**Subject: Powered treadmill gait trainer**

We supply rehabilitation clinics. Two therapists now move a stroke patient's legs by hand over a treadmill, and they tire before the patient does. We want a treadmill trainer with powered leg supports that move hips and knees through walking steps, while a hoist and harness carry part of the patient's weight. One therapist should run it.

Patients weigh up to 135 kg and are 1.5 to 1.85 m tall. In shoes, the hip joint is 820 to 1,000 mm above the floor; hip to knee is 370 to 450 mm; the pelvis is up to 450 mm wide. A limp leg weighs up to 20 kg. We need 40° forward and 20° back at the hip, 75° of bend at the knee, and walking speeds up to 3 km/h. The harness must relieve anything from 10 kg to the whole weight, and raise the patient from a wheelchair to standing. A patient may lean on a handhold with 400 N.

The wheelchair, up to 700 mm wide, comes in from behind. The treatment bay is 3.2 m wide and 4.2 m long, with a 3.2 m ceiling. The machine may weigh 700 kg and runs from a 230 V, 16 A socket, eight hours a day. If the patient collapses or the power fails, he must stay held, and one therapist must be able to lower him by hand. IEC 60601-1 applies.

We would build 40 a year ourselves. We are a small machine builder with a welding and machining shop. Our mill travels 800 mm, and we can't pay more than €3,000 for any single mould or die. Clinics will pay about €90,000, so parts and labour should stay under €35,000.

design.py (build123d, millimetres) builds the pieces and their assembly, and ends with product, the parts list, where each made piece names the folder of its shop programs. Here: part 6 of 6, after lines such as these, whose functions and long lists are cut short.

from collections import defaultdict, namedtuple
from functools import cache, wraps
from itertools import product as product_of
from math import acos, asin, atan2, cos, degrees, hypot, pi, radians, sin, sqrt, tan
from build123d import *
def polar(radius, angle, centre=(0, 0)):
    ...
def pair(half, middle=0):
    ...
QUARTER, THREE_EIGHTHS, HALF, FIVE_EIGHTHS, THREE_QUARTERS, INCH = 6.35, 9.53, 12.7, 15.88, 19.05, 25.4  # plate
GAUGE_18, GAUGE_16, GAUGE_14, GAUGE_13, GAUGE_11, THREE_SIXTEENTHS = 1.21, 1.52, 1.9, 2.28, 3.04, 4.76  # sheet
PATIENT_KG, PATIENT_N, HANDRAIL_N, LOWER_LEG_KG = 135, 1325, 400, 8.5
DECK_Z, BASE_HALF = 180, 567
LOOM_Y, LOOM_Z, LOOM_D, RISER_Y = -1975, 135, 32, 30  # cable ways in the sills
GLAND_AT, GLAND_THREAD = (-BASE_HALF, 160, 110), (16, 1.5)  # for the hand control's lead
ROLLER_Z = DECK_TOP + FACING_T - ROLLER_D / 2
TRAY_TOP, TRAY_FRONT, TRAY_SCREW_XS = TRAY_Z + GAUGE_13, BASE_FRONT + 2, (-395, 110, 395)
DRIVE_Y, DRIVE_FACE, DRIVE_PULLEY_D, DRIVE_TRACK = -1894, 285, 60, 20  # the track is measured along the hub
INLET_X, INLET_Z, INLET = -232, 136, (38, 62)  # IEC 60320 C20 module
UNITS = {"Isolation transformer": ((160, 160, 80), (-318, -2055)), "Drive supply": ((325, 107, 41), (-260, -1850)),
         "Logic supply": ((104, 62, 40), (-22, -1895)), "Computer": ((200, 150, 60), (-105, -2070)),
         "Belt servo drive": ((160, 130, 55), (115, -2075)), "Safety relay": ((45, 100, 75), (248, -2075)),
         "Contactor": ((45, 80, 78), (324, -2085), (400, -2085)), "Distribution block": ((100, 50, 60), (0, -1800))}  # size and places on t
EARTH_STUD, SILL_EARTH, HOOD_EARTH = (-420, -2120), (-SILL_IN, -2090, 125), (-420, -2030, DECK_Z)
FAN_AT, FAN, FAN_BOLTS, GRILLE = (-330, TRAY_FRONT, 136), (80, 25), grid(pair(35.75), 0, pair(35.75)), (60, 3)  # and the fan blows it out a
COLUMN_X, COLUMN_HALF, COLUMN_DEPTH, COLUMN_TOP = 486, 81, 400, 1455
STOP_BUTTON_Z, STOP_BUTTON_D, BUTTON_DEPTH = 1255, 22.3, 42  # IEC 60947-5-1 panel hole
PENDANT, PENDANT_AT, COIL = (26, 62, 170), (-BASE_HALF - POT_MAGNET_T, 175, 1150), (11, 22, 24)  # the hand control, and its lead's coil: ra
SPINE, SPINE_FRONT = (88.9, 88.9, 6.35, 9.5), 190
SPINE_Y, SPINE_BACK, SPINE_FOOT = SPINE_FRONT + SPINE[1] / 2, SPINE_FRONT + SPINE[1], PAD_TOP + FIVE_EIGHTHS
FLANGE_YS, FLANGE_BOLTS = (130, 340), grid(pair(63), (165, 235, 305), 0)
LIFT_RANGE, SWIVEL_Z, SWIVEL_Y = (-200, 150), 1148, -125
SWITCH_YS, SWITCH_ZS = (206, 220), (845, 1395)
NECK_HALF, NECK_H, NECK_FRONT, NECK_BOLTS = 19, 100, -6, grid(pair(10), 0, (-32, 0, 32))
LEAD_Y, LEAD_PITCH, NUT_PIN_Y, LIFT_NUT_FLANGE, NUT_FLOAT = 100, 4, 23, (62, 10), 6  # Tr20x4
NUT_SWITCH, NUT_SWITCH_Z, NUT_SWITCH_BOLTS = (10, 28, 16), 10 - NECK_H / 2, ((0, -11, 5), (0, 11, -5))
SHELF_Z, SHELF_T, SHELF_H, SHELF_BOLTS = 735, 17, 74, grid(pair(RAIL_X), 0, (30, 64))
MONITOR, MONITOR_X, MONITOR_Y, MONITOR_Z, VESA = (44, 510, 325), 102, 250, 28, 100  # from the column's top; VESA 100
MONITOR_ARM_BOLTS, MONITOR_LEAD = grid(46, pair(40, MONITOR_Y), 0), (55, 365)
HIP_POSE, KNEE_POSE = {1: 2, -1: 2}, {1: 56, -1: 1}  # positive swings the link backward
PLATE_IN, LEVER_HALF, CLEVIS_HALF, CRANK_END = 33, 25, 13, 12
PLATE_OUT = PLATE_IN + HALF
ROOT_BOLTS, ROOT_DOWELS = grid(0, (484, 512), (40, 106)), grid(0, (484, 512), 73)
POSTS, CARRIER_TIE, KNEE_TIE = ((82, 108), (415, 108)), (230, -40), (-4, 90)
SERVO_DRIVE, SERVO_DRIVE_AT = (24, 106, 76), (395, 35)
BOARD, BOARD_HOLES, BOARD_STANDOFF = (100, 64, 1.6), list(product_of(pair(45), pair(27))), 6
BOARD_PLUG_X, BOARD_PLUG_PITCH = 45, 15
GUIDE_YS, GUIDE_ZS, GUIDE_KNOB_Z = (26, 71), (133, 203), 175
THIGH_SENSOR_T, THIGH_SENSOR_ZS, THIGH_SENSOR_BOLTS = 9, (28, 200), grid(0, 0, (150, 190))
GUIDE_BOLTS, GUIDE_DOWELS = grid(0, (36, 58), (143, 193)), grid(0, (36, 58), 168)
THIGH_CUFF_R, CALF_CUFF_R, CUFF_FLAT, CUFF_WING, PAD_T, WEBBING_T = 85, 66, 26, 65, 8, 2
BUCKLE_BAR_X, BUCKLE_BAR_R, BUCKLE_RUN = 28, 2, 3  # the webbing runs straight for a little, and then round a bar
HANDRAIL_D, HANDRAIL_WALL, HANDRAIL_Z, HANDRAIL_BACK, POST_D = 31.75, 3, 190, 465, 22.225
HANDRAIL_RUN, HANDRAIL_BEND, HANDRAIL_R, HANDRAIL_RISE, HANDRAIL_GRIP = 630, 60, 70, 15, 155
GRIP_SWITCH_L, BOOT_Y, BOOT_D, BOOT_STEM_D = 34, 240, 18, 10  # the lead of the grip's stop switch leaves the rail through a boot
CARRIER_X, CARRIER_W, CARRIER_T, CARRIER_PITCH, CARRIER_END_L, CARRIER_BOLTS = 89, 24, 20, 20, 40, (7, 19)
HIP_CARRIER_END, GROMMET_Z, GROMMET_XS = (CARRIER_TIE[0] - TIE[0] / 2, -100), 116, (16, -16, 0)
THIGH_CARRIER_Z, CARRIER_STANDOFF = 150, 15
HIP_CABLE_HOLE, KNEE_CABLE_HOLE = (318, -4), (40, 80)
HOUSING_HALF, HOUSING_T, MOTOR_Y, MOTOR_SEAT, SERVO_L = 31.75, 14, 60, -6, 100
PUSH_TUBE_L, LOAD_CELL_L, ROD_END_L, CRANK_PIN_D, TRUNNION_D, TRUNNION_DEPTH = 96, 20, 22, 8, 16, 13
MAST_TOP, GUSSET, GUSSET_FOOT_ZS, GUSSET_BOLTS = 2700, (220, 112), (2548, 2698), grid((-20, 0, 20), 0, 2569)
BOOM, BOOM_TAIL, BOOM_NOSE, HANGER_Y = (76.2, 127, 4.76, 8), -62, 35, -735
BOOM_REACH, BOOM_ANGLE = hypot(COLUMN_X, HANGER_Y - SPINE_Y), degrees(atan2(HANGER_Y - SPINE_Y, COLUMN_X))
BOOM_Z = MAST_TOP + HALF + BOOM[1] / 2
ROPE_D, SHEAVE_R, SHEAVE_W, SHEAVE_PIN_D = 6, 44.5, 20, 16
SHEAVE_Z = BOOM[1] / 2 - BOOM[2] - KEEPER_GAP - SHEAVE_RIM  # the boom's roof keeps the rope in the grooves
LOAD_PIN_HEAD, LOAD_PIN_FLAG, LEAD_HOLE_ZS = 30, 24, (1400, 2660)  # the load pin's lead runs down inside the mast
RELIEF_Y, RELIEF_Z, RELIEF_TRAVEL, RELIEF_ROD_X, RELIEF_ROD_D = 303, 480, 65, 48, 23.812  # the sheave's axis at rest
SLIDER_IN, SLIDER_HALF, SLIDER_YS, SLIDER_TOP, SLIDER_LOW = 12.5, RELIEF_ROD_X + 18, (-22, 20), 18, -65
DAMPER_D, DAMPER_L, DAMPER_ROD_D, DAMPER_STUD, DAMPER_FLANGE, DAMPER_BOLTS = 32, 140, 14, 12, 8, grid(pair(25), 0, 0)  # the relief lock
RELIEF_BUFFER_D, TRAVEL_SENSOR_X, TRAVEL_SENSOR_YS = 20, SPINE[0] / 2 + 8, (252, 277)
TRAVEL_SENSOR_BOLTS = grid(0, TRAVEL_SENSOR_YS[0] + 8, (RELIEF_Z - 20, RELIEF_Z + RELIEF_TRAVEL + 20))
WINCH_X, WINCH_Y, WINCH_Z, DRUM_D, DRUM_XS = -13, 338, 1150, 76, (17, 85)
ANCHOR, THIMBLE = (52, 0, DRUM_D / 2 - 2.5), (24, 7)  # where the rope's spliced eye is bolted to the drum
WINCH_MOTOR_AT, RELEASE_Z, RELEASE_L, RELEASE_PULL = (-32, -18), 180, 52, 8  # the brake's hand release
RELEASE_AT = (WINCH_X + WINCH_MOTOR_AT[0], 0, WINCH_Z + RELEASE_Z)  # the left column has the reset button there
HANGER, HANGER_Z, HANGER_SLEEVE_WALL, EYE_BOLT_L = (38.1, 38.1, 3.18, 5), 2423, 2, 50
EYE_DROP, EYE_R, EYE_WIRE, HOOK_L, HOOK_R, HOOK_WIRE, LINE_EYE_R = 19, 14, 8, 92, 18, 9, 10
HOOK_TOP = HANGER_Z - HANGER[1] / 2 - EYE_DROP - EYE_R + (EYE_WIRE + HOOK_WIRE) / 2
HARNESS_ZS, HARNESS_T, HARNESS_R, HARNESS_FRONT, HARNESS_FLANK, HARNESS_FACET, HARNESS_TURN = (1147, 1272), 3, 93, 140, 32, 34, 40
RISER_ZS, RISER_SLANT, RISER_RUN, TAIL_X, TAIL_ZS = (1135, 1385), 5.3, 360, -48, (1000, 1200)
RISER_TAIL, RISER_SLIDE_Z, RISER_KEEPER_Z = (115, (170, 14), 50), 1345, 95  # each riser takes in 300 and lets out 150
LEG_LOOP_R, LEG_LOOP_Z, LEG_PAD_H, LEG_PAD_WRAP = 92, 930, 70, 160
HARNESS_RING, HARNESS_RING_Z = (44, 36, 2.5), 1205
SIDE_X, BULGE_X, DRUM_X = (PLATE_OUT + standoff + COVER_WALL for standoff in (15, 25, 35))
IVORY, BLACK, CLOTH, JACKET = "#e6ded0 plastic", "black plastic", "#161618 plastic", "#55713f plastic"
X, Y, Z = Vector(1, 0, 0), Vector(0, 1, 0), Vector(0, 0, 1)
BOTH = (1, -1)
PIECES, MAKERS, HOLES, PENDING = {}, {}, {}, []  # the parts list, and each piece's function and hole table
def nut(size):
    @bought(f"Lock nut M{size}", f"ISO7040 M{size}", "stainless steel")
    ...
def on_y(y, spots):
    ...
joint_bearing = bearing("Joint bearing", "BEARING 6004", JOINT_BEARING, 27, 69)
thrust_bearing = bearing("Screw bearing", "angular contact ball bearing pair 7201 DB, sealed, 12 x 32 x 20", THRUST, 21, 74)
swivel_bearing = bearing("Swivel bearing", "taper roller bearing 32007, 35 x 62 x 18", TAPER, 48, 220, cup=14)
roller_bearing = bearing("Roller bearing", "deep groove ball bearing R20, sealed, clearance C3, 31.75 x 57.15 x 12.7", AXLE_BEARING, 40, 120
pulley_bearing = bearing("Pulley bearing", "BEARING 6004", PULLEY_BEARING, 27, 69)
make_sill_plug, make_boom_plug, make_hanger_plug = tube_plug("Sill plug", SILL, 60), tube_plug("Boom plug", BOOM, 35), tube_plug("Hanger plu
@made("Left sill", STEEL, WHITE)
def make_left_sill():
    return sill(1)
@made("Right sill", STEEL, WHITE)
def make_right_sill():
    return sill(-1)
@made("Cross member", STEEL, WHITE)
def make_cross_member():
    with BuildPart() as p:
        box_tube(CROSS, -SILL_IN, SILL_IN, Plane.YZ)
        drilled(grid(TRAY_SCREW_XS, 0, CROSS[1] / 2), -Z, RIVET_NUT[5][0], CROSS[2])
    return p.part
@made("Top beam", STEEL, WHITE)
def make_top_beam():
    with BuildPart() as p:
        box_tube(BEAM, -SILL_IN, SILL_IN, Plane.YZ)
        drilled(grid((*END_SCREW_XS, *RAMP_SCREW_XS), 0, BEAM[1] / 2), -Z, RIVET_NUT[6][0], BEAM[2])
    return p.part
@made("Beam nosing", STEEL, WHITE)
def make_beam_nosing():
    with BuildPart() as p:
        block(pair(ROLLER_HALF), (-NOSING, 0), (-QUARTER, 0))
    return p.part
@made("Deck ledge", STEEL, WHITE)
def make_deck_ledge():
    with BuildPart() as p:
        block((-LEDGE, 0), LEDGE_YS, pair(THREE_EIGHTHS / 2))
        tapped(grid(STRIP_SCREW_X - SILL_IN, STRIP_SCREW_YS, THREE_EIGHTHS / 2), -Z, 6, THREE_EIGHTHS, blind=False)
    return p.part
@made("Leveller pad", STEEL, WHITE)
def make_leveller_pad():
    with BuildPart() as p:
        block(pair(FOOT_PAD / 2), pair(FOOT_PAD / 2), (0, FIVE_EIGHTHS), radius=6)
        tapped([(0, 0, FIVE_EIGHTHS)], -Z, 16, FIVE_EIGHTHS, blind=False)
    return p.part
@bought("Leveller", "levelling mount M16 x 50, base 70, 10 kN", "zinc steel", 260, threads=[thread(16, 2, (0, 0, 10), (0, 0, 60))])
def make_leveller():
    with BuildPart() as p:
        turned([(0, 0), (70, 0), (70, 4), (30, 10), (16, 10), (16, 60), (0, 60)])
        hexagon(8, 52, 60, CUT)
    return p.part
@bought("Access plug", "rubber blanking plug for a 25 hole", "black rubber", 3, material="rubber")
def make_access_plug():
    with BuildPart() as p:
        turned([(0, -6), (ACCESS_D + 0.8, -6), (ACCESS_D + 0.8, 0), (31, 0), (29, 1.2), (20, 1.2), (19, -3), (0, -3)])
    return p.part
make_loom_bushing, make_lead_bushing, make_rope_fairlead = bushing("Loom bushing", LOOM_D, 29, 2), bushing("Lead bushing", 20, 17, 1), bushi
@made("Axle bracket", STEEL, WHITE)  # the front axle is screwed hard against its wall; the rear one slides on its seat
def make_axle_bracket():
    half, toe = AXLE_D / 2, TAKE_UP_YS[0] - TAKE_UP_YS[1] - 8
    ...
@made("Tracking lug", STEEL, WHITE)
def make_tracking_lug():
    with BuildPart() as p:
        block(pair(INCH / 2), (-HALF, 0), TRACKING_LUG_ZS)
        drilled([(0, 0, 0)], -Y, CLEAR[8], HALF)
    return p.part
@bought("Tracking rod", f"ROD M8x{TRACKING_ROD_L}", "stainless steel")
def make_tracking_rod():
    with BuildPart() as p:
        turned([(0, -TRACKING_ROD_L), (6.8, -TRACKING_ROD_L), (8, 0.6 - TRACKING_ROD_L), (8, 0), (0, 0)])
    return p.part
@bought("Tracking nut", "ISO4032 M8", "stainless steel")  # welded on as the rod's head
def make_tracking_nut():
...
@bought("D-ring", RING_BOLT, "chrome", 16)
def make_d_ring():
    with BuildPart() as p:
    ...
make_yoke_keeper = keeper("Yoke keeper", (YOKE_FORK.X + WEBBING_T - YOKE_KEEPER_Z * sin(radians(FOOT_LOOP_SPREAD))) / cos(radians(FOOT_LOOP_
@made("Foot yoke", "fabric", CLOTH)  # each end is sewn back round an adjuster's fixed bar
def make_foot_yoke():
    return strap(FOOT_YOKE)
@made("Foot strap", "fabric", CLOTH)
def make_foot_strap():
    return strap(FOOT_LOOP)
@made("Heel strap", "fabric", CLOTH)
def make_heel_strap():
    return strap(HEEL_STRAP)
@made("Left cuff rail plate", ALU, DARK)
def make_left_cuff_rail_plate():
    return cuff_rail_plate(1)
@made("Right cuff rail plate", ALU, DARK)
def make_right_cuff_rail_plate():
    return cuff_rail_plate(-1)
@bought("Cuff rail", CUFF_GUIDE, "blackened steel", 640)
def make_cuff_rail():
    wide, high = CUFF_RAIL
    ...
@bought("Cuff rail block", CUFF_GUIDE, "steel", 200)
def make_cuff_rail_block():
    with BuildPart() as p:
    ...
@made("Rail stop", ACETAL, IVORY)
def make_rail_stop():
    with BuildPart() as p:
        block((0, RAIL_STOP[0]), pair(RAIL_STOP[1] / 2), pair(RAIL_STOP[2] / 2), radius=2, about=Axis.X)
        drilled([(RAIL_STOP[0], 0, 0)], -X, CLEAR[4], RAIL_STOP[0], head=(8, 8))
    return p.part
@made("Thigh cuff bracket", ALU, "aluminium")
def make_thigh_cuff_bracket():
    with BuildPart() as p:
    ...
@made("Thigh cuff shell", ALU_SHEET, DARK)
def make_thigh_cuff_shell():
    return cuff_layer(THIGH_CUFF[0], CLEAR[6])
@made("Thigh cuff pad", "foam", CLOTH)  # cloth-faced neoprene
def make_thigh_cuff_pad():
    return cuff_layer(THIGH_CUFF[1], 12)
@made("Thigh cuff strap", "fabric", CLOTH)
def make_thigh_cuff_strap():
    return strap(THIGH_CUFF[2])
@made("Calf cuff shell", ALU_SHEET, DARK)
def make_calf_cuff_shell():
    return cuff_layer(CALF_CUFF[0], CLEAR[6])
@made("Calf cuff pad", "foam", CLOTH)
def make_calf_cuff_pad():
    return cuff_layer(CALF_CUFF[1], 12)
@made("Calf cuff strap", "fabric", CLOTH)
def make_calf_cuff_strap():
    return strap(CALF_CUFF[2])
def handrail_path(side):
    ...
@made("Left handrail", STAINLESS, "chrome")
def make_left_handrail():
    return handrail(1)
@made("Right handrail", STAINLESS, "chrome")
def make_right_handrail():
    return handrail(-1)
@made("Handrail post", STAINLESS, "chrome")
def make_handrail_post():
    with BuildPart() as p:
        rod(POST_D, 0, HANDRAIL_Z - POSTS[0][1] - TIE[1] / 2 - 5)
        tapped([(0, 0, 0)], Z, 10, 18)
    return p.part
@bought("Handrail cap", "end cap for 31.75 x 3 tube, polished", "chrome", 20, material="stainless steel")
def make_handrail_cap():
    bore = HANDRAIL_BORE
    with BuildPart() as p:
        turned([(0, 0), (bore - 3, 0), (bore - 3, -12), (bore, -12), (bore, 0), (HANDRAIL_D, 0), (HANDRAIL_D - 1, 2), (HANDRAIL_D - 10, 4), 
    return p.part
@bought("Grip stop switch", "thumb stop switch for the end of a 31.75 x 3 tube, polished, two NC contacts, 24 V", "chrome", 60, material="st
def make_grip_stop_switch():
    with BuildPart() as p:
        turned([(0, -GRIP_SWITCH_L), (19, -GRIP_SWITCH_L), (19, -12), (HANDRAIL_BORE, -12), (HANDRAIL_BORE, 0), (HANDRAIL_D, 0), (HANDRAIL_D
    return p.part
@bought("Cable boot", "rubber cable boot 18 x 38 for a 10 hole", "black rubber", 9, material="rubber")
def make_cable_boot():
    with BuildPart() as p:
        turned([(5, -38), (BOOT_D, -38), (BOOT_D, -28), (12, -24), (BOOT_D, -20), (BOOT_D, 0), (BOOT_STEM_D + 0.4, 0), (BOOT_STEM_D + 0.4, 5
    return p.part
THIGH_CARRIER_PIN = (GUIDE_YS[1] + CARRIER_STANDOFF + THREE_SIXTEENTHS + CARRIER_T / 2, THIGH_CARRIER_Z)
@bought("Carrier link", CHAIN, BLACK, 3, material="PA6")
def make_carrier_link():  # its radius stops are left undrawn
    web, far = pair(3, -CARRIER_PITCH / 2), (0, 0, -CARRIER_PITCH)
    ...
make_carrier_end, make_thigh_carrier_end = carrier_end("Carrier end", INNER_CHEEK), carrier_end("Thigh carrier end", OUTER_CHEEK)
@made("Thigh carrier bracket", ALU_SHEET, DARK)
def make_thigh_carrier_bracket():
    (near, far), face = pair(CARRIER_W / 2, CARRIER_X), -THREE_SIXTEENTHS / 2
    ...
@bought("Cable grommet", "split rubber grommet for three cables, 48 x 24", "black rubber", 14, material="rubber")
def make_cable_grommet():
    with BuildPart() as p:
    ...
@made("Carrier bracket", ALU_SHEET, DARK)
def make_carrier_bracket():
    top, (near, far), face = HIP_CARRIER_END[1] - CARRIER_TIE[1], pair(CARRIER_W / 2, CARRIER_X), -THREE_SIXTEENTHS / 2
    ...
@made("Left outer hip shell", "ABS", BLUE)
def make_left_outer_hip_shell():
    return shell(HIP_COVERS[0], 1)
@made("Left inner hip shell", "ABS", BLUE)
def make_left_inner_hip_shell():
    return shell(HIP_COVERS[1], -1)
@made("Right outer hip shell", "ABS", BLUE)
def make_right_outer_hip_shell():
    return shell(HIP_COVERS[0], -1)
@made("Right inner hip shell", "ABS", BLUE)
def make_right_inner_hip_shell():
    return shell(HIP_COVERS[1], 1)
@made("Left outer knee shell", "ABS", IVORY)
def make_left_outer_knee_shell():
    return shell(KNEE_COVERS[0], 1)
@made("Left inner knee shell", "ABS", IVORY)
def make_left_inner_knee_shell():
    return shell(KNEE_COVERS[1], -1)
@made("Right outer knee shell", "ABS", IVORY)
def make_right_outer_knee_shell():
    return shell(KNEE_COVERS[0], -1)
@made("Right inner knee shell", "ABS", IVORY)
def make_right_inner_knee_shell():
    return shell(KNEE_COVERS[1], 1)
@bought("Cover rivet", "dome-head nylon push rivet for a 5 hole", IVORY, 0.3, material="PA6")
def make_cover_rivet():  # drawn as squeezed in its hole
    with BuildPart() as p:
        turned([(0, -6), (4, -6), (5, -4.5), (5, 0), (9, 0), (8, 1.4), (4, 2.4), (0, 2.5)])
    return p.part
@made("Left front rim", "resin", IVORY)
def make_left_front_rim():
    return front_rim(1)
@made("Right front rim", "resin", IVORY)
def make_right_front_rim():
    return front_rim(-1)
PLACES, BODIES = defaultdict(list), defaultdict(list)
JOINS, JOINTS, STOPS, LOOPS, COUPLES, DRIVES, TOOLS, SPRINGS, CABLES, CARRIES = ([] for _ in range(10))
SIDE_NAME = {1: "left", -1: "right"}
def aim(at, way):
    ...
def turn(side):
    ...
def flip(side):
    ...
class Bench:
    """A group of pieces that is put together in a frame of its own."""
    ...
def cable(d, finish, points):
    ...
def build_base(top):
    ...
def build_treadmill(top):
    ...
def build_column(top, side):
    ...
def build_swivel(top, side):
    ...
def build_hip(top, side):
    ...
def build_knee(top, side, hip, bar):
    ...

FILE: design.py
def build_hoist(top):
    mast = top.aside("mast", Pos(-COLUMN_X, 0, 0))
    post = mast.put(make_mast, (0, SPINE_Y, 0), weld=mast.put(make_spine_flange, (0, 0, COLUMN_TOP)))
    head = mast.put(make_mast_head, (0, SPINE_Y, MAST_TOP), weld=post)
    shoe = mast.put(make_gusset_shoe, (0, SPINE_FRONT, 0), -Y)
    mast.screws("Cap", 8, 20, on_y(SPINE_FRONT - HALF, GUSSET_BOLTS), -Y)
    jib = mast.within(Pos(0, SPINE_Y, BOOM_Z) * Rot(0, 0, BOOM_ANGLE))
    boom = jib.put(make_boom, weld=head)
    jib.put(make_boom_gusset, way=X, weld=[boom, shoe])
    jib.put(make_rope_fairlead, (0, 0, BOOM[2] - BOOM[1] / 2), press=boom)
    jib.detour(Z * 20, X * -120)
    for name, x, way, end in (("tail sheave", SHEAVE_R, -1, BOOM_TAIL), ("nose sheave", BOOM_REACH - SHEAVE_R, 1, BOOM_REACH + BOOM_NOSE)):
        jib.put(make_boom_sheave, aim((x, 0, SHEAVE_Z), Y), X * way, 170, name)
        if way < 0:
            pin = jib.put(make_load_pin, (x, -BOOM[0] / 2, SHEAVE_Z), -Y, 100)
            jib.screws("Button", 5, 8, [(x, -BOOM[0] / 2 - 3, SHEAVE_Z - LOAD_PIN_FLAG)], -Y)
        else:
            pin = jib.put(make_sheave_pin, aim((x, -BOOM[0] / 2, SHEAVE_Z), Y), -Y, 100)
        jib.put(make_sheave_clip, Pos(x, BOOM[0] / 2 + 0.42, SHEAVE_Z) * Rot(-90, 0, 0), -X, 30, snap=pin)
        jib.put(make_boom_plug, Plane((end, 0, 0), x_dir=Y, z_dir=X * way).location, X * way, press=boom)
        jib.joint(name, "hinge", "base", name, (x, 0, SHEAVE_Z), Y)
    mast.fit(make_lead_bushing, [(-SPINE[0] / 2, SPINE_Y, LEAD_HOLE_ZS[1])], -X, press=post)
    jib.fit(make_rope_fairlead, [(BOOM_REACH, 0, -BOOM[1] / 2)], -Z, press=boom)
    top.mount(mast, Z, 60)
    top.screws("Cap", 10, 30, [(x - COLUMN_X, y, COLUMN_TOP + FIVE_EIGHTHS) for x, y, _ in FLANGE_BOLTS], Z)

    hanger, (low, high) = top.aside("hanger", Pos(0, HANGER_Y, 0), "hanger"), pair(HANGER[1] / 2, HANGER_Z)
    bar = hanger.put(make_hanger_bar, (0, 0, HANGER_Z))
    arms = {side: hanger.put(make_hanger_arm, (side * HOOK.X, 0, HANGER_Z), X * side, weld=bar) for side in BOTH}
    for x, y, tube in ((0, 0, bar), *((side * HOOK.X, y, arms[side]) for side in BOTH for y in pair(HOOK.Y))):
        hanger.put(make_hanger_sleeve, (x, y, HANGER_Z), weld=tube)  # dressed flush; it takes the eye bolt's clamping force
    hanger.put(make_rope_eye, (0, 0, high))
    hanger.fit(nut(8), [(0, 0, low)], -Z)
    risers = []
    for side, end in product_of(BOTH, BOTH):
        hanger.put(make_hanger_plug, Pos(side * HOOK.X, end * (HOOK.Y - 24), HANGER_Z) * Rot(90 * end, 0, 0), Y * -end, press=arms[side])
        corner = hanger.within(Pos(side * FACET.X, end * FACET.Y, 0) * turn(end) * Rot(0, 0, side * end * HARNESS_TURN))
        eye = corner.put(make_hook_eye, Pos(0, -HOOK_OUT, low) * flip(-1), -Z)
        hook = corner.put(make_carabiner, (0, -HOOK_OUT, HOOK_TOP), also=True, linked=eye)
        corner.put(nut(8), (0, -HOOK_OUT, high))
        line = corner.put(make_suspension_line, Pos(0, RISER_END.X, RISER_END.Y) * Rot(RISER_SLANT, 0, 0), in_place="tied", tie=hook)  # its eye is clipped into the carabiner
        slant = corner.within(Pos(0, -BAR_OUT, RISER_ZS[1]) * Rot(RISER_SLANT, 0, 0))
        lock = slant.put(make_strap_adjuster, way=-Y)
        collar = slant.put(make_riser_keeper, (0, BUCKLE_BAR_R - 0.1, RISER_KEEPER_Z), -Y)
        slant.put(make_riser_strap, in_place="threaded", sew=line, tie=[lock, collar])
        slide = corner.put(make_strap_slide, (0, 0, RISER_SLIDE_Z), -Y)
        risers.append(corner.put(make_riser_anchor, in_place="threaded", tie=[lock, slide]))
        corner.put(make_ring_tab, (0, -WEBBING_T, HARNESS_RING_Z), -Y, sew=risers[-1])
        corner.put(make_harness_ring, aim((0, -WEBBING_T, HARNESS_RING_Z), -Y), also=True)
        corner.put(make_leg_buckle, Pos(0, -WEBBING_T, RISER_ZS[0] - 8) * Rot(0, 90, 0), -Y, sew=risers[-1])  # for a groin pad, in place of the leg loops
    belt = hanger.put(make_harness_belt, way=-Z, travel=130, sew=risers)
    hanger.put(make_harness_pad, way=-Z, travel=150, glue=belt)
    for z in pair(31, sum(HARNESS_ZS) / 2)[::-1]:
        catch = hanger.put(make_buckle, (0, -HARNESS_DEPTH, z), -Y)
        tabs = [hanger.put(make_buckle_tab, Pos(0, -HARNESS_DEPTH, z) * flip(side), in_place="threaded", sew=[belt, catch]) for side in BOTH]
    hanger.put(make_strap_tail, (TAIL_X, -HARNESS_DEPTH - WEBBING_T, 0), -Z, sew=tabs[1])
    for side in BOTH:
        flank, leg = hanger.put(make_leg_loop_strap, turn(side) * Pos(HARNESS_WIDE, 0, 0), X * side, sew=belt), hanger.within(Pos(side * (HARNESS_WIDE - LEG_LOOP_R), -LEG_LOOP_R, LEG_LOOP_Z) * Rot(0, 0, -90))
        catch = leg.put(make_buckle, buckle_place(LEG_LOOP), -X)
        band = leg.put(make_leg_loop, Rot(90 + 90 * side, 0, 0), in_place="threaded", sew=[flank, catch])
        leg.put(make_leg_loop_pad, way=-Z, glue=band)
    top.mount(hanger, Z, 150)
    CARRIES.append({"on": [bar], "newtons": PATIENT_N})
    TOOLS.append({"on": bar, "at": hanger.point((0, 0, HANGER_Z)), "payload_kg": PATIENT_KG})
    top.joint("hoist", "cord", "base", "hanger", (0, HANGER_Y, BOOM_Z - BOOM[1] / 2), -Z)

    # The rope, braided HMPE of 25 kN with a spliced eye at each end: thimble and drum (three turns always stay on), relief sheave, mast, boom, hanger
    start, first = WINCH_X + DRUM_XS[0] + ANCHOR[0], (THIMBLE[0] + 1 - ROPE_D) / 2
    wound = [(start - (ROPE_D * k + first * min(k, 12)) / 12, *polar((DRUM_D + ROPE_D) / 2, 90 - 30 * k, (WINCH_Y, WINCH_Z))) for k in (0.4, *range(1, 52))]
    under = [(0, *polar(SHEAVE_R, -a, (RELIEF_Y, RELIEF_Z))) for a in range(0, 181, 30)]
    over = [on_y(0, [polar(SHEAVE_R, a, (x, SHEAVE_Z)) for a in angles]) for x, angles in ((SHEAVE_R, (180, 150, 120, 90)), (BOOM_REACH - SHEAVE_R, (90, 60, 30, 0)))]
    cable(ROPE_D, "white plastic", [*mast.via(*wound), *mast.via(*under, body="relief"), *jib.via(*over[0], *over[1], (BOOM_REACH, 0, -BOOM[1] / 2)),
                                    *hanger.via((0, 0, high + EYE_DROP + EYE_R))])

    # The leads of the load pin, the travel sensor and the relief lock, to the winch's driver
    tube, (low, high), head = mast.within(Pos(0, SPINE_Y, 0)), LEAD_HOLE_ZS, -BOOM[0] / 2 - LOAD_PIN_HEAD
    driver = mast.within(Pos(WINCH_X + WINCH_MOTOR_AT[0], WINCH_Y + WINCH_MOTOR_AT[1], WINCH_Z + RELEASE_Z))
    cable(4, "white plastic", [*jib.via((SHEAVE_R, head, SHEAVE_Z), (SHEAVE_R - 4, head - 16, SHEAVE_Z - 8)),
                               *tube.via((-72, -40, high + 50), (-64, -6, high + 6), (-46, 0, high), (-36, 0, high - 2), (-28, 0, high - 30), (-19, -6, COLUMN_TOP + 60), (-19, -6, low + 30),
                                         (-32, 0, low + 2), (-48, 0, low), (-62, 14, low - 25), (-58, 38, low - 62)), *driver.via((-6, -29, 0))])
    cable(4, BLACK, [*mast.via((TRAVEL_SENSOR_X, 265, TRAVEL_SENSOR_BOLTS[1][2] + 10), (50, 265, 700), (50, 265, 1270), (42, 286, 1312), (10, 300, 1328)), *driver.via((29, -6, 0))])
    coil = mast.within(Pos(0, RELIEF_Y, RELIEF_Z + SLIDER_LOW - HALF - DAMPER_L + 18))
    cable(4, BLACK, [*coil.via((-13, 44, 0), (-36, 42, 2), (-52, 10, 24)), *mast.via((-56, 272, 370), (-56, 271, 450), (-56, 271, 1200), (-56, 274, 1270)), *driver.via((-10, -28, -40))])


def build():
    top = Bench("", Location(), "base")
    build_base(top)
    build_treadmill(top)
    for side in BOTH:
        build_column(top, side)
        build_swivel(top, side)
        *hip, bar = build_hip(top, side)
        wire_side(top, side, hip, build_knee(top, side, hip[0], bar))
    build_hoist(top)
    wire_tray(top)
    return top.steps

def copies(name):
    return [place * MAKERS[name]() for place in PLACES[name]]


def wire_side(top, side, hip_parts, knee_parts):
    """The cables of one column and its leg; x is written for the left side."""
    (hip, hip_drive, hip_rod), (knee, knee_drive, knee_rod, links), name = hip_parts, knee_parts, SIDE_NAME[side]
    column = top.within(Pos(side * COLUMN_X, 0, 0))
    carriage = column.within(Pos(0, 0, SWIVEL_Z), f"{name} carriage")

    def run(bench, *spots):
        return bench.via(*((side * x, y, z) for x, y, z in spots))

    def riser(unit, pin, u, v):
        """From a unit on the tray through the sill into the column; u and v place it in the bundle."""
        x, y, z = terminal(unit, pin)
        return [*top.via((x, y, z), (x, y + 22 * facing(y), z + 1), (x + side * 24, LOOM_Y + 10 + u - 12 * facing(y), 165 + v / 2)),
                *run(top, *[(330, LOOM_Y + 14 + u, 160 + v)] * (side * x < 300), (425, LOOM_Y + u, LOOM_Z + v + 2), (455, LOOM_Y + u, LOOM_Z + v), (COLUMN_X - u, LOOM_Y + 60, LOOM_Z + v),
                     (COLUMN_X - u, RISER_Y - 50, LOOM_Z + v), (COLUMN_X - u, RISER_Y - v, DECK_Z - 6), (COLUMN_X - u, RISER_Y - v, DECK_Z + 50))]

    cable(9, JACKET, [*riser("Distribution block", 4 * side, 0, 8), *run(column, (40, 46, 540), (62, 46, 1000), (34, 48, 1035), (6, 48, 1000), (0, 48, 800), (-30, 48, 745)),
                               *run(carriage, (-58, 48, -340), (-40, 58, -150), (-12, 62, -100), (0, 42, -85), (0, -10, -85), (24, -44, -83), (42, -56, -63), (64, -57, -47), (84, -58, -18), (84, -58, 18), (64, -57, 47), (38, -56, 56), (0, -56, 55),
                                    (-66, -57, 55), (-125, -52, 10), (-150, -48, -45), (-154, -56, -76)),
                               *hip.via((0, 640, -7), (0, 540, -7), (0, 490, -2)), *run(hip, (20, 448, 10))])
    cable(7, "grey plastic", [*riser("Distribution block", 3 * side, 8, 0), *run(column, (0, LEAD_Y, 460), (0, LEAD_Y, SHELF_Z - 202))])
    contacts = COLUMN_DEPTH - GAUGE_16 - BUTTON_DEPTH
    cable(4, "yellow plastic", [*riser("Safety relay", side, -9, 0), *run(column, (-30, 60, 280), (-62, 130, 305), (-66, 200, 312), (-70, 290, 335), (-75, 332, 420), (-75, 332, STOP_BUTTON_Z - 40),
                                                                         (-50, 326, STOP_BUTTON_Z - 6), (-14, 328, STOP_BUTTON_Z), (0, contacts - 12, STOP_BUTTON_Z), (0, contacts, STOP_BUTTON_Z))])
    for x, z in zip((64, 71), SWITCH_ZS):
        cable(3, BLACK, column.via((SPINE[0] / 2 + 5, 195, z - 9), (x, 195, z - 60), (x, 175, 640), (50, LEAD_Y + x - 66, 570), (28, LEAD_Y + x - 66, 565)))
    x, z = -NECK_HALF - NUT_SWITCH[0] / 2, NUT_SWITCH_Z + NUT_SWITCH[2] / 2
    cable(3, BLACK, [*carriage.via((x, LEAD_Y, z), (x - 4, LEAD_Y, z + 16), (-48, 96, z + 18), (-62, 88, z - 30), (-62, 84, -340)),
                     *column.via((-62, 108, 745), (-62, 132, 800), (-62, 134, 1000), (-65, 152, 1030), (-68, 170, 1000), (-68, 160, 640), (-50, LEAD_Y + 4, 570), (-28, LEAD_Y, 565))])
    if side > 0:
        lead = (*MONITOR_LEAD, COLUMN_TOP)
        cable(6, BLACK, [*riser("Computer", 3, 0, -8), *column.via((68, 100, 290), (68, 300, 330), (*MONITOR_LEAD, 420), (*MONITOR_LEAD, 1400), lead, (74, 365, COLUMN_TOP + 22),
                                                                    (92, 360, COLUMN_TOP - 5), (92, 300, 1320), (108, 262, 1282), (130, 250, 1300), (134, 250, COLUMN_TOP + MONITOR_Z - MONITOR[2] / 2))])
        x, _, z = RELEASE_AT
        cable(4, "blue plastic", [*riser("Safety relay", 0, -7, -7), *column.via((-30, 60, 270), (-62, 130, 295), (-66, 200, 302), (-70, 284, 328), (-75, 322, 420), (-75, 322, z - 40),
                                                                                 (x - 10, 328, z - 4), (x, contacts - 12, z), (x, contacts, z))])
    else:
        socket = (WINCH_X + WINCH_MOTOR_AT[0], WINCH_Y + WINCH_MOTOR_AT[1])
        cable(7, "grey plastic", [*riser("Distribution block", -2, 0, -8), *column.via((-68, 150, 330), (-68, 240, 480), (-72, 262, WINCH_Z + 210), (-58, 288, WINCH_Z + 255),
                                                                                       (*socket, WINCH_Z + 230), (*socket, WINCH_Z + 212))])
        (x, y, z), (radius, pitch, turns), (wall, *gland) = Vector(PENDANT_AT) - (PENDANT[0] / 2, 0, PENDANT[2] / 2 + 18), COIL, GLAND_AT
        coil = [(*polar(radius, 90 * k, (x - 3, y)), z - 60 - pitch * k / 4) for k in range(4 * turns, 0, -1)]
        cable(6, BLACK, [*riser("Safety relay", 0, -7, -5.5)[:-2], *top.via((wall + 50, gland[0] - 20, gland[1]), (wall + 14, *gland), (wall - 20, *gland), (wall - 30, *gland), (wall - 46, gland[0], gland[1] + 30),
                                                                         *coil, (x, y, z - 20), (x, y, z))])

    # Inside the hip housing: the outer drive works the hip, the inner one the knee; the board lies on the inner plate.
    (hole_y, hole_z), socket, cell = HIP_CABLE_HOLE, MOTOR_SEAT + SERVO_L + 8, PUSH_TUBE_L + LOAD_CELL_L / 2
    board_x, board_y = -(PLATE_OUT + BOARD_STANDOFF + BOARD[2] + 3), SERVO_DRIVE_AT[0] - BOARD_PLUG_X
    plugs = [(board_x, board_y, SERVO_DRIVE_AT[1] + side * k * BOARD_PLUG_PITCH) for k in (-1, 0, 1)]
    cable(5, BLACK, run(hip, (21, 448, 62), (16, 459, 62), (0, 465, 62), (-16, 459, 62), (-21, 448, 62)))
    cable(4, BLACK, run(hip, (-21, 430, -3), (-21, 436, -30), (-39, 446, -44), (board_x, 458, -20), (board_x, 462, 20), (board_x, SERVO_DRIVE_AT[0] + BOARD_PLUG_X, SERVO_DRIVE_AT[1])))
    cable(6, "orange plastic", [*run(hip, (20, 342, 12), (24, hole_y + 6, hole_z + 11), (42, hole_y - 2, hole_z + 9), (62, 295, 22), (62, 220, 56), (56, 140, 68), (34, 112, 72)),
                                *hip_drive.via((0, MOTOR_Y, socket + 14), (0, MOTOR_Y, socket))])
    cable(3, BLACK, [*run(hip, plugs[0], (-61, 300, 52), (-58, 200, 62), (-58, 120, 60), (-40, 90, 60), (-26, 72, 61)), *run(hip_rod, (-22, 0, cell - 6), (-12, 0, cell))])
    across = [(52, hole_y - 18, hole_z - 7), (36, hole_y, hole_z - 7), (-36, hole_y, hole_z - 7), (-52, hole_y + 6, hole_z + 2)] if side > 0 else [(54, 300, -8)]
    grip = handrail_path(side)
    cable(4, BLACK, [*hip.via(*(grip.position_at(grip.length - back, PositionMode.LENGTH) for back in (GRIP_SWITCH_L, HANDRAIL_GRIP, HANDRAIL_GRIP + 37, HANDRAIL_GRIP + 74))),
                     *run(hip, (0, POSTS[0][0], HANDRAIL_Z + 4), (0, BOOT_Y - 18, HANDRAIL_Z + 7), (0, BOOT_Y - 2, HANDRAIL_Z - 3), (0, BOOT_Y, HANDRAIL_Z - 16), (0, BOOT_Y, 140), (0, BOOT_Y + 2, 128),
                          (0, 262, 117), (6, 330, 108), (20, 368, 90), (21, 372, SERVO_DRIVE_AT[1] + SERVO_DRIVE[2] / 2))])
    cable(3, BLACK, [*hip.via((51, 17, 11), (51, 50, 26), (52, 90, 29), (52, 140, 12), (52, 200, -14), *across), *run(hip, plugs[2])])

    # Down the carrier to the knee: the motor's cable and two sensor cables
    def carried(u, x):
        y, z = THIGH_CARRIER_PIN[0] + 3, THIGH_CARRIER_Z + CARRIER_END_L
        return [*run(hip, (-2 * u, 275, -55), (4 - 2 * u, 246, -68), (34, 232 - u, -82), (CARRIER_X + u - 8, 223 - u, -86), (CARRIER_X + u, 222, -104)),
                *(spot for link in links for spot in run(link, (u, 0, -CARRIER_PITCH / 2))),
                *run(knee, (CARRIER_X + u, y, z - 14), (CARRIER_X + u, y, z + 2), (CARRIER_X - 16, y + 2, z + 20 + u), (CARRIER_X - 34 - u, y + 4 - u, z - 6), (38, y + 6 - u, GROMMET_Z + 20),
                     (x + 6, 102 - x / 3, GROMMET_Z), (x, 82, GROMMET_Z), (x, 70, GROMMET_Z))]

    cable(6, JACKET, [*run(hip, (-18, 355, -3), (-14, 335, -42)), *carried(5, GROMMET_XS[0]), *run(knee, (22, 38, 100), (28, 18, 68), (28, -40, 66), (26, -90, 70)),
                               *knee_drive.via((0, MOTOR_Y, socket + 12), (0, MOTOR_Y, socket))])
    hole = KNEE_CABLE_HOLE
    cable(5, JACKET, [*run(hip, plugs[1], (-55, hole_y - 2, 18), (-39, hole_y - 6, hole_z + 3), (-12, hole_y - 4, -24)), *carried(-5.5, GROMMET_XS[1]),
                               *run(knee, (-16, 50, 110), (-15, 32, 94)), *knee.via((14, 32, 78), (36, *hole), (53, 30, 66), (53, 6, 40), (51, 0, 20))])
    cable(3, IVORY, [*run(hip, (-14, 370, -3), (-8, 345, -48)), *carried(-0.5, GROMMET_XS[2]), *run(knee, (3, 64, 106), (14, 56, 96), (17, 36, 108), (15, 24, 118), (8, GUIDE_YS[0] - THIGH_SENSOR_T / 2, 120))])
    cable(3, BLACK, [*knee_rod.via((12, 0, cell), (28, 8, cell)), *knee.via((52, -66, 50), (52, -40, 16), (51, -19, 6))])


def facing(y):
    """Each unit on the tray turns its terminals toward the cable lane."""
    return 1 if y < LOOM_Y else -1


def terminal(unit, pin, copy=1):
    (_, deep, high), (x, y) = UNITS[unit][0], UNITS[unit][copy]
    return x + 8 * pin, y + facing(y) * (deep / 2 - 12), TRAY_TOP + high - 5


def wire_tray(top):
    def lead_out(*place):
        x, y, z = terminal(*place)
        return [(x, y, z), (x, y + 20 * facing(y), z)]

    def link(d, finish, start, end, y, z):
        a, b = lead_out(*start), lead_out(*end)
        step = max(-30, min(30, (b[0][0] - a[0][0]) / 3))
        cable(d, finish, top.via(*a, (a[0][0] + step, y, z), (b[0][0] - step, y, z), *b[::-1]))

    inlet = (INLET_X, TRAY_FRONT + 38, INLET_Z)
    cable(8, BLACK, top.via((INLET_X, TRAY_FRONT + 14, INLET_Z - 12), (INLET_X, TRAY_FRONT - 40, INLET_Z - 16), (INLET_X, TRAY_FRONT - 130, 20), (INLET_X - 120, TRAY_FRONT - 260, 4)))
    cable(6, "grey plastic", top.via(inlet, (-226, -2110, 150), (-226, -1990, 158), (-262, -1950, 160), *lead_out("Isolation transformer", 2)[::-1]))
    cable(8, "grey plastic", top.via((INLET_X + 10, *inlet[1:]), (-216, -2110, 130), (-216, -1990, 125), *lead_out("Drive supply", 3)[::-1]))
    (x, y), lug = EARTH_STUD, TRAY_TOP + 6
    for lead in ([(INLET_X - 6, *inlet[1:]), (INLET_X - 22, -2142, 128), (-370, -2146, 108), (x + 3, y - 2, lug)],
                 [(x - 3, y + 2, lug), (-432, -2110, 108), Vector(SILL_EARTH) + (6, -3, -2)],
                 [(x, y + 4, lug), (-414, -2080, 120), (-414, -2120, 145), (-418, -2075, 168), Vector(HOOD_EARTH) + (0, -4, -6)]):
        cable(3, "#9ab52a plastic", top.via(*lead))  # earth: inlet to tray, and on to the frame and the hood
    link(5, "grey plastic", ("Drive supply", 4), ("Logic supply", -4), -1948, 110)
    link(5, "grey plastic", ("Isolation transformer", 0), ("Belt servo drive", -4), -1962, 138)
    link(10, "red plastic", ("Drive supply", -3), ("Contactor", -1), -1972, 102)
    link(10, "red plastic", ("Contactor", 1), ("Contactor", -1, 2), -2018, 162)
    link(10, "red plastic", ("Contactor", 1, 2), ("Distribution block", 1), -1990, 148)
    link(4, "blue plastic", ("Logic supply", -2), ("Computer", -3), -1970, 128)
    link(4, "blue plastic", ("Logic supply", 4), ("Safety relay", -2), -1978, 120)
    link(4, "blue plastic", ("Logic supply", 3), ("Distribution block", 0), -1945, 130)
    link(4, "blue plastic", ("Safety relay", 2), ("Contactor", -2), -2010, 150)
    link(4, "blue plastic", ("Safety relay", 1.5), ("Contactor", -2, 2), -2008, 138)
    link(3, "yellow plastic", ("Safety relay", -1.5), ("Belt servo drive", 3), -1996, 148)
    link(4, "yellow plastic", ("Safety relay", -0.5), ("Distribution block", 2), -1968, 142)
    link(4, "violet plastic", ("Computer", 0), ("Belt servo drive", -2), -1978, 132)
    link(4, "violet plastic", ("Computer", 1), ("Distribution block", -1), -1950, 147)
    link(4, "violet plastic", ("Computer", 2), ("Safety relay", 0.5), -1984, 126)
    fan = Vector(FAN_AT) + (FAN[0] / 2, FAN[1] - 4, -30)
    cable(3, BLACK, top.via(fan, fan + (16, 10, -4), (-232, -2140, 98), (-216, -2100, 100), (-214, -1995, 100), (-180, -1978, 110), (-40, -1956, 114), *lead_out("Logic supply", -1)[::-1]))
    start, socket = terminal("Belt servo drive", 1), (DRIVE_FACE - 185, DRIVE_Y - 54, ROLLER_Z)
    cable(8, "orange plastic", top.via(start, (start[0], start[1] + 25, start[2] - 2), (socket[0], socket[1] - 25, socket[2] - 2), socket))


def stride(left, right, belt, drum):
    """One moment of the gait: (hip, knee) of each leg, and how far roller and drum have turned."""
    legs = {f"{SIDE_NAME[side]} {joint}": angle - pose[side] for side, angles in ((1, left), (-1, right))
            for joint, angle, pose in zip(("hip", "knee"), angles, (HIP_POSE, KNEE_POSE))}
    return {"move": {**legs, "front roller": belt, "drum": drum}, "seconds": 0.4, "steady": True}


GAIT = ((-18, 64), (-26, 12), (-14, 8), (2, 4), (14, 14), (4, 52))  # hip and knee through one stride

if __name__ == "__main__":
    order = build()
    assembly = Compound(children=[
        *copies("Left sill"),  # Left sill
        *copies("Cross member"),  # Cross member
        *copies("Top beam"),  # Top beam
        *copies("Right sill"),  # Right sill
        *copies("Deck ledge"),  # Deck ledge
        *copies("Column pad"),  # Column pad
        *copies("Axle bracket"),  # Axle bracket
        *copies("Tracking lug"),  # Tracking lug
        *copies("Leveller pad"),  # Leveller pad
        *copies("Beam nosing"),  # Beam nosing
        *copies("Nut plate"),  # Nut plate
        *copies("Jack lug"),  # Jack lug
        *copies("Deck board"),  # Deck board
        *copies("Deck facing"),  # Deck facing
        *copies("Roller tube"),  # Roller tube
        *copies("Drive hub"),  # Drive hub
        *copies("Roller hub"),  # Roller hub
        *copies("Roller axle"),  # Roller axle
        *copies("Axle spacer"),  # Axle spacer
        *copies("Electrical tray"),  # Electrical tray
        *copies("Motor base"),  # Motor base
        *copies("Motor upright"),  # Motor upright
        *copies("Jack block"),  # Jack block
        *copies("Pulley shaft"),  # Pulley shaft
        *copies("Bearing stand"),  # Bearing stand
        *copies("Batten"),  # Batten
        *copies("Side strip"),  # Side strip
        *copies("End strip"),  # End strip
        *copies("Hood"),  # Hood
        *copies("Ramp"),  # Ramp
        *copies("Ramp rib"),  # Ramp rib
        *copies("Grip strip"),  # Grip strip
        *copies("Spine flange"),  # Spine flange
        *copies("Spine"),  # Spine
        *copies("Monitor cap plate"),  # Monitor cap plate
        *copies("Panel stay"),  # Panel stay
        *copies("Lift shelf"),  # Lift shelf
        *copies("Carriage neck"),  # Carriage neck
        *copies("Carriage plate"),  # Carriage plate
        *copies("Front panel"),  # Front panel
        *copies("Slot plate"),  # Slot plate
        *copies("Slot lip"),  # Slot lip
        *copies("Back panel"),  # Back panel
        *copies("Side panel"),  # Side panel
        *copies("Carriage face"),  # Carriage face
        *copies("Swivel block"),  # Swivel block
        *copies("Swivel flange"),  # Swivel flange
        *copies("Fork plate"),  # Fork plate
        *copies("Swivel spindle"),  # Swivel spindle
        *copies("Left barrel cap"),  # Left barrel cap
        *copies("Lower barrel cap"),  # Lower barrel cap
        *copies("Hip lever"),  # Hip lever
        *copies("Joint shaft"),  # Joint shaft
        *copies("Lever spacer"),  # Lever spacer
        *copies("Thigh socket"),  # Thigh socket
        *copies("Thigh rod"),  # Thigh rod
        *copies("Actuator housing"),  # Actuator housing
        *copies("Trunnion pin"),  # Trunnion pin
        *copies("Bearing retainer"),  # Bearing retainer
        *copies("Push tube"),  # Push tube
        *copies("Belt guard"),  # Belt guard
        *copies("Left handrail"),  # Left handrail
        *copies("Handrail post"),  # Handrail post
        *copies("Tie block"),  # Tie block
        *copies("Arm root"),  # Arm root
        *copies("Hip plain plate"),  # Hip plain plate
        *copies("Hip sensor plate"),  # Hip sensor plate
        *copies("Carrier bracket"),  # Carrier bracket
        *copies("Sensor board"),  # Sensor board
        *copies("Left outer hip shell"),  # Left outer hip shell
        *copies("Left inner hip shell"),  # Left inner hip shell
        *copies("Root shim"),  # Root shim
        *copies("Knee lever"),  # Knee lever
        *copies("Thigh guide"),  # Thigh guide
        *copies("Knee plain plate"),  # Knee plain plate
        *copies("Knee sensor plate"),  # Knee sensor plate
        *copies("Rod key"),  # Rod key
        *copies("Left outer knee shell"),  # Left outer knee shell
        *copies("Left inner knee shell"),  # Left inner knee shell
        *copies("Left front rim"),  # Left front rim
        *copies("Right front rim"),  # Right front rim
        *copies("Thigh carrier bracket"),  # Thigh carrier bracket
        *copies("Left cuff rail plate"),  # Left cuff rail plate
        *copies("Right cuff rail plate"),  # Right cuff rail plate
        *copies("Rail stop"),  # Rail stop
        *copies("Thigh cuff bracket"),  # Thigh cuff bracket
        *copies("Thigh cuff shell"),  # Thigh cuff shell
        *copies("Thigh cuff pad"),  # Thigh cuff pad
        *copies("Thigh cuff strap"),  # Thigh cuff strap
        *copies("Shank socket"),  # Shank socket
        *copies("Shank rod"),  # Shank rod
        *copies("Calf block"),  # Calf block
        *copies("Calf pin"),  # Calf pin
        *copies("Pin link"),  # Pin link
        *copies("Calf bracket"),  # Calf bracket
        *copies("Calf cuff shell"),  # Calf cuff shell
        *copies("Calf cuff pad"),  # Calf cuff pad
        *copies("Calf cuff strap"),  # Calf cuff strap
        *copies("Left lifter bar"),  # Left lifter bar
        *copies("Foot yoke"),  # Foot yoke
        *copies("Foot strap"),  # Foot strap
        *copies("Heel strap"),  # Heel strap
        *copies("Mast cap plate"),  # Mast cap plate
        *copies("Relief bracket"),  # Relief bracket
        *copies("Winch bracket"),  # Winch bracket
        *copies("Rope keeper"),  # Rope keeper
        *copies("Relief slider"),  # Relief slider
        *copies("Relief sheave"),  # Relief sheave
        *copies("Relief rod"),  # Relief rod
        *copies("Relief spring"),  # Relief spring
        *copies("Winch drum"),  # Winch drum
        *copies("Winch back panel"),  # Winch back panel
        *copies("Release cover"),  # Release cover
        *copies("Right barrel cap"),  # Right barrel cap
        *copies("Right handrail"),  # Right handrail
        *copies("Right outer hip shell"),  # Right outer hip shell
        *copies("Right inner hip shell"),  # Right inner hip shell
        *copies("Right outer knee shell"),  # Right outer knee shell
        *copies("Right inner knee shell"),  # Right inner knee shell
        *copies("Right lifter bar"),  # Right lifter bar
        *copies("Mast"),  # Mast
        *copies("Mast head"),  # Mast head
        *copies("Gusset shoe"),  # Gusset shoe
        *copies("Boom"),  # Boom
        *copies("Boom gusset"),  # Boom gusset
        *copies("Boom sheave"),  # Boom sheave
        *copies("Sheave pin"),  # Sheave pin
        *copies("Hanger bar"),  # Hanger bar
        *copies("Hanger arm"),  # Hanger arm
        *copies("Hanger sleeve"),  # Hanger sleeve
        *copies("Riser strap"),  # Riser strap
        *copies("Riser anchor"),  # Riser anchor
        *copies("Harness belt"),  # Harness belt
        *copies("Harness pad"),  # Harness pad
        *copies("Buckle tab"),  # Buckle tab
        *copies("Strap tail"),  # Strap tail
        *copies("Leg loop strap"),  # Leg loop strap
        *copies("Leg loop"),  # Leg loop
        *copies("Leg loop pad"),  # Leg loop pad
        *copies("Rivet nut M5"),  # Rivet nut M5
        *copies("Rivet nut M6"),  # Rivet nut M6
        *copies("Cable gland"),  # Cable gland
        *copies("Leveller"),  # Leveller
        *copies("Access plug"),  # Access plug
        *copies("Loom bushing"),  # Loom bushing
        *copies("Sill plug"),  # Sill plug
        *copies("Deck cushion"),  # Deck cushion
        *copies("Running belt"),  # Running belt
        *copies("Roller bearing outer ring"),  # Roller bearing outer ring
        *copies("Roller bearing inner ring"),  # Roller bearing inner ring
        *copies("Earth stud M5x10"),  # Earth stud M5x10
        *copies("Fan"),  # Fan
        *copies("Belt motor"),  # Belt motor
        *copies("Belt motor shaft"),  # Belt motor shaft
        *copies("Motor pulley"),  # Motor pulley
        *copies("Parallel key 8x7x28"),  # Parallel key 8x7x28
        *copies("Parallel key 6x6x20"),  # Parallel key 6x6x20
        *copies("Pulley bearing inner ring"),  # Pulley bearing inner ring
        *copies("Pulley bearing outer ring"),  # Pulley bearing outer ring
        *copies("Jaw coupling"),  # Jaw coupling
        *copies("Ribbed belt"),  # Ribbed belt
        *copies("Earth stud M5x5"),  # Earth stud M5x5
        *copies("Isolation transformer"),  # Isolation transformer
        *copies("Drive supply"),  # Drive supply
        *copies("Logic supply"),  # Logic supply
        *copies("Computer"),  # Computer
        *copies("Belt servo drive"),  # Belt servo drive
        *copies("Safety relay"),  # Safety relay
        *copies("Contactor"),  # Contactor
        *copies("Distribution block"),  # Distribution block
        *copies("Mains inlet"),  # Mains inlet
        *copies("Lift rail"),  # Lift rail
        *copies("Lift rail block"),  # Lift rail block
        *copies("Limit sensor"),  # Limit sensor
        *copies("Lift nut"),  # Lift nut
        *copies("Lift screw"),  # Lift screw
        *copies("Shoulder screw"),  # Shoulder screw
        *copies("Nut switch"),  # Nut switch
        *copies("Lift coupling"),  # Lift coupling
        *copies("Lift motor"),  # Lift motor
        *copies("Lift motor shaft"),  # Lift motor shaft
        *copies("Rivet nut M3"),  # Rivet nut M3
        *copies("Rivet nut M4"),  # Rivet nut M4
        *copies("Emergency stop button"),  # Emergency stop button
        *copies("Stop button nut"),  # Stop button nut
        *copies("Reset button"),  # Reset button
        *copies("Lead bushing"),  # Lead bushing
        *copies("Monitor arm"),  # Monitor arm
        *copies("Monitor"),  # Monitor
        *copies("Dowel 8x30"),  # Dowel 8x30
        *copies("Swivel bearing outer ring"),  # Swivel bearing outer ring
        *copies("Swivel bearing inner ring"),  # Swivel bearing inner ring
        *copies("Spindle locknut"),  # Spindle locknut
        *copies("Swivel lock body"),  # Swivel lock body
        *copies("Swivel lock pin"),  # Swivel lock pin
        *copies("Swivel lock lever"),  # Swivel lock lever
        *copies("Sensor magnet"),  # Sensor magnet
        *copies("Length magnet"),  # Length magnet
        *copies("Dowel 10x90"),  # Dowel 10x90
        *copies("Joint bearing inner ring"),  # Joint bearing inner ring
        *copies("Joint bearing outer ring"),  # Joint bearing outer ring
        *copies("Stop pad"),  # Stop pad
        *copies("Dowel 6x20"),  # Dowel 6x20
        *copies("Press pin 8x50"),  # Press pin 8x50
        *copies("Screw bearing outer ring"),  # Screw bearing outer ring
        *copies("Screw bearing inner ring"),  # Screw bearing inner ring
        *copies("Ball screw 16x4"),  # Ball screw 16x4
        *copies("Ball nut 16x4"),  # Ball nut 16x4
        *copies("Load cell"),  # Load cell
        *copies("Rod end"),  # Rod end
        *copies("Servo motor"),  # Servo motor
        *copies("Servo rotor"),  # Servo rotor
        *copies("Servo pulley"),  # Servo pulley
        *copies("Screw pulley"),  # Screw pulley
        *copies("Toothed belt"),  # Toothed belt
        *copies("Crank pin"),  # Crank pin
        *copies("Cable boot"),  # Cable boot
        *copies("Handrail cap"),  # Handrail cap
        *copies("Grip stop switch"),  # Grip stop switch
        *copies("Trunnion bush"),  # Trunnion bush
        *copies("Joint servo drive"),  # Joint servo drive
        *copies("Standoff M3x6"),  # Standoff M3x6
        *copies("Angle sensor"),  # Angle sensor
        *copies("Standoff M4x15"),  # Standoff M4x15
        *copies("Standoff M4x35"),  # Standoff M4x35
        *copies("Standoff M4x25"),  # Standoff M4x25
        *copies("Pull dowel 10x40"),  # Pull dowel 10x40
        *copies("Ball screw 16x5"),  # Ball screw 16x5
        *copies("Ball nut 16x5"),  # Ball nut 16x5
        *copies("Thigh length sensor"),  # Thigh length sensor
        *copies("Pull dowel 5x16"),  # Pull dowel 5x16
        *copies("Cover rivet"),  # Cover rivet
        *copies("Thigh carrier end"),  # Thigh carrier end
        *copies("Carrier end"),  # Carrier end
        *copies("Carrier link"),  # Carrier link
        *copies("Thigh knob"),  # Thigh knob
        *copies("Cable grommet"),  # Cable grommet
        *copies("Cuff spacer"),  # Cuff spacer
        *copies("Cuff rail"),  # Cuff rail
        *copies("Cuff rail block"),  # Cuff rail block
        *copies("Buckle"),  # Buckle
        *copies("Press pin 6x36"),  # Press pin 6x36
        *copies("Calf collar"),  # Calf collar
        *copies("Pull dowel 5x32"),  # Pull dowel 5x32
        *copies("Calf knob"),  # Calf knob
        *copies("Ring bolt"),  # Ring bolt
        *copies("D-ring"),  # D-ring
        *copies("Strap adjuster"),  # Strap adjuster
        *copies("Yoke keeper"),  # Yoke keeper
        *copies("Dowel 8x20"),  # Dowel 8x20
        *copies("Lifter knob"),  # Lifter knob
        *copies("Dowel 16x70"),  # Dowel 16x70
        *copies("Relief buffer"),  # Relief buffer
        *copies("Relief lock"),  # Relief lock
        *copies("Relief lock rod"),  # Relief lock rod
        *copies("Travel sensor"),  # Travel sensor
        *copies("Winch motor"),  # Winch motor
        *copies("Winch motor shaft"),  # Winch motor shaft
        *copies("Brake release rod"),  # Brake release rod
        *copies("Rope thimble"),  # Rope thimble
        *copies("End washer"),  # End washer
        *copies("Release knob"),  # Release knob
        *copies("Thumb screw"),  # Thumb screw
        *copies("Hand control"),  # Hand control
        *copies("Pot magnet"),  # Pot magnet
        *copies("Rope fairlead"),  # Rope fairlead
        *copies("Load pin"),  # Load pin
        *copies("Boom plug"),  # Boom plug
        *copies("Rope eye"),  # Rope eye
        *copies("Hanger plug"),  # Hanger plug
        *copies("Hook eye"),  # Hook eye
        *copies("Carabiner"),  # Carabiner
        *copies("Suspension line"),  # Suspension line
        *copies("Riser keeper"),  # Riser keeper
        *copies("Strap slide"),  # Strap slide
        *copies("Ring tab"),  # Ring tab
        *copies("Harness ring"),  # Harness ring
        *copies("Leg buckle"),  # Leg buckle
        *copies("Cap screw M8x45, nylon patch"),  # Cap screw M8x45, nylon patch
        *copies("Tracking rod"),  # Tracking rod
        *copies("Tracking nut"),  # Tracking nut
        *copies("Lock nut M5"),  # Lock nut M5
        *copies("Button screw M4x10, nylon patch"),  # Button screw M4x10, nylon patch
        *copies("Button screw M5x16, nylon patch"),  # Button screw M5x16, nylon patch
        *copies("Cap screw M6x16, nylon patch"),  # Cap screw M6x16, nylon patch
        *copies("Set screw M6x10, nylon patch"),  # Set screw M6x10, nylon patch
        *copies("Washer M8"),  # Washer M8
        *copies("Cap screw M8x20, nylon patch"),  # Cap screw M8x20, nylon patch
        *copies("Button screw M6x40, nylon patch"),  # Button screw M6x40, nylon patch
        *copies("Button screw M5x10, nylon patch"),  # Button screw M5x10, nylon patch
        *copies("Button screw M6x16, nylon patch"),  # Button screw M6x16, nylon patch
        *copies("Cap screw M6x25, nylon patch"),  # Cap screw M6x25, nylon patch
        *copies("Cap screw M5x16, nylon patch"),  # Cap screw M5x16, nylon patch
        *copies("Cap screw M8x10, nylon patch"),  # Cap screw M8x10, nylon patch
        *copies("Cap screw M4x16, nylon patch"),  # Cap screw M4x16, nylon patch
        *copies("Cap screw M10x30, nylon patch"),  # Cap screw M10x30, nylon patch
        *copies("Cap screw M5x20, nylon patch"),  # Cap screw M5x20, nylon patch
        *copies("Cap screw M5x25, nylon patch"),  # Cap screw M5x25, nylon patch
        *copies("Washer M10"),  # Washer M10
        *copies("Button screw M3x10, nylon patch"),  # Button screw M3x10, nylon patch
        *copies("Button screw M5x8, nylon patch"),  # Button screw M5x8, nylon patch
        *copies("Button screw M4x12, nylon patch"),  # Button screw M4x12, nylon patch
        *copies("Cap screw M8x25, nylon patch"),  # Cap screw M8x25, nylon patch
        *copies("Cap screw M8x30, nylon patch"),  # Cap screw M8x30, nylon patch
        *copies("Cap screw M6x45, nylon patch"),  # Cap screw M6x45, nylon patch
        *copies("Screw locknut"),  # Screw locknut
        *copies("Washer M4"),  # Washer M4
        *copies("Crank clip"),  # Crank clip
        *copies("Cap screw M10x35, nylon patch"),  # Cap screw M10x35, nylon patch
        *copies("Cap screw M4x12, nylon patch"),  # Cap screw M4x12, nylon patch
        *copies("Button screw M3x6, nylon patch"),  # Button screw M3x6, nylon patch
        *copies("Cap screw M3x10, nylon patch"),  # Cap screw M3x10, nylon patch
        *copies("Cap screw M3x16, nylon patch"),  # Cap screw M3x16, nylon patch
        *copies("Button screw M4x8, nylon patch"),  # Button screw M4x8, nylon patch
        *copies("Lock nut M6"),  # Lock nut M6
        *copies("Cap screw M6x20, nylon patch"),  # Cap screw M6x20, nylon patch
        *copies("Button screw M8x20, nylon patch"),  # Button screw M8x20, nylon patch
        *copies("Sheave clip"),  # Sheave clip
        *copies("Lock nut M8"),  # Lock nut M8
    ])

    product = {
        "name": "Treadmill gait rehabilitation exoskeleton",
        "yearly": 40,
        "pieces": PIECES,
        "bodies": BODIES,
        "joins": JOINS,
        "joints": JOINTS,
        "stops": STOPS,
        "loops": LOOPS,
        "couples": COUPLES,
        "drives": DRIVES,
        "tools": TOOLS,
        "springs": SPRINGS,
        # Rails. 230 V 16 A: inlet with switch, fuses and filter, to both medical supplies and to the isolation transformer, which feeds only the belt servo drive (850 VA).
        # Walking draws 950 W on average; 3300 W (14.4 A) with legs, winch and belt all at their ratings.
        # 48 V 63 A: drive supply, through two contactors in series (10 mm2), to the fused distribution block. All seven motors at their ratings draw 55 A; the lifts stand still
        # while the legs walk, and the computer shares the 63 A among the drives' current limits, which allows two joints their peak of 25 A at once.
        # 24 V 6.5 A: logic supply, for computer, monitor, fan, safety relay, hand control, sensors and sensor boards. 5 V 60 mA: on each sensor board.
        # Belt motor and its encoder: belt servo drive, orange hybrid cable. Lift motors (10 A fuses) and winch (25 A): their own drivers, grey cables (48 V 2.5 mm2, 24 V, CAN);
        # each lift driver reads its two limit sensors and its nut switch. The winch driver lifts its brake, and holds the rope force that is set on the monitor by the load pin; the travel
        # sensor checks that reading, and stops the winch if the rope goes slack. The same driver opens the relief lock's valve (0.35 A, made from the switched 48 V) only while the
        # patient walks: hoisting, any stop, a power cut or a fast stroke of the slider shuts it.
        # Each leg (40 A): green trunk (48 V 6 mm2, 24 V, CAN, torque-off and stop pairs) to the two joint servo drives;
        # hip motor and encoder by the orange cable, knee motor and encoder by the thicker green one, thigh length sensor by the ivory one to the knee drive's analogue input.
        # Load cells and angle sensors: sensor board, the knee's through the thinner green cable.
        # Stops: the buttons on both columns, on the hand control and in both grips, and the brake release's contact (a pair in the winch's cable), lie in series on the safety relay's two
        # channels. It drops both contactors, whose mirror contacts it checks, and the torque of the belt and joint drives; the reset button on the left column arms it.
        # Its state and the hand control's keys (hoist, lifts) go to the computer.
        # Earth: tray, frame and hood each have a stud and a lead; the belt motor is earthed through its cable. Only 48 V and 24 V leave the base.
        "cables": CABLES,
        "carries": CARRIES,
        "tolerances": {name: {"general": "ISO 2768-mK", "features": [{"at": [x, y, z], "d": 6, "size": "H7", "position": 0.02} for x in xs for _, y, z in dowels]}
                       for dowels, names in ((ROOT_DOWELS, ("Arm root", "Hip sensor plate", "Hip plain plate")), (GUIDE_DOWELS, ("Thigh guide", "Knee sensor plate", "Knee plain plate")))
                       for name, xs in zip(names, (pair(PLATE_IN - 5), [PLATE_IN + 5], [-PLATE_IN - 5]))},
        "order": order,
        "show": [{"move": {"left lift": 40, "right lift": 40, "drum": -70}, "seconds": 1},
                 *(stride(GAIT[k % 6], GAIT[(k + 3) % 6], 300 * (k + 1), (-70, -45, -56)[k % 3]) for k in range(12)),
                 {"move": {"left lift": 0, "right lift": 0, "drum": 0}, "seconds": 1}],
        "spec": {"grams": 520000, "volts": 230, "watts": 950},
    }
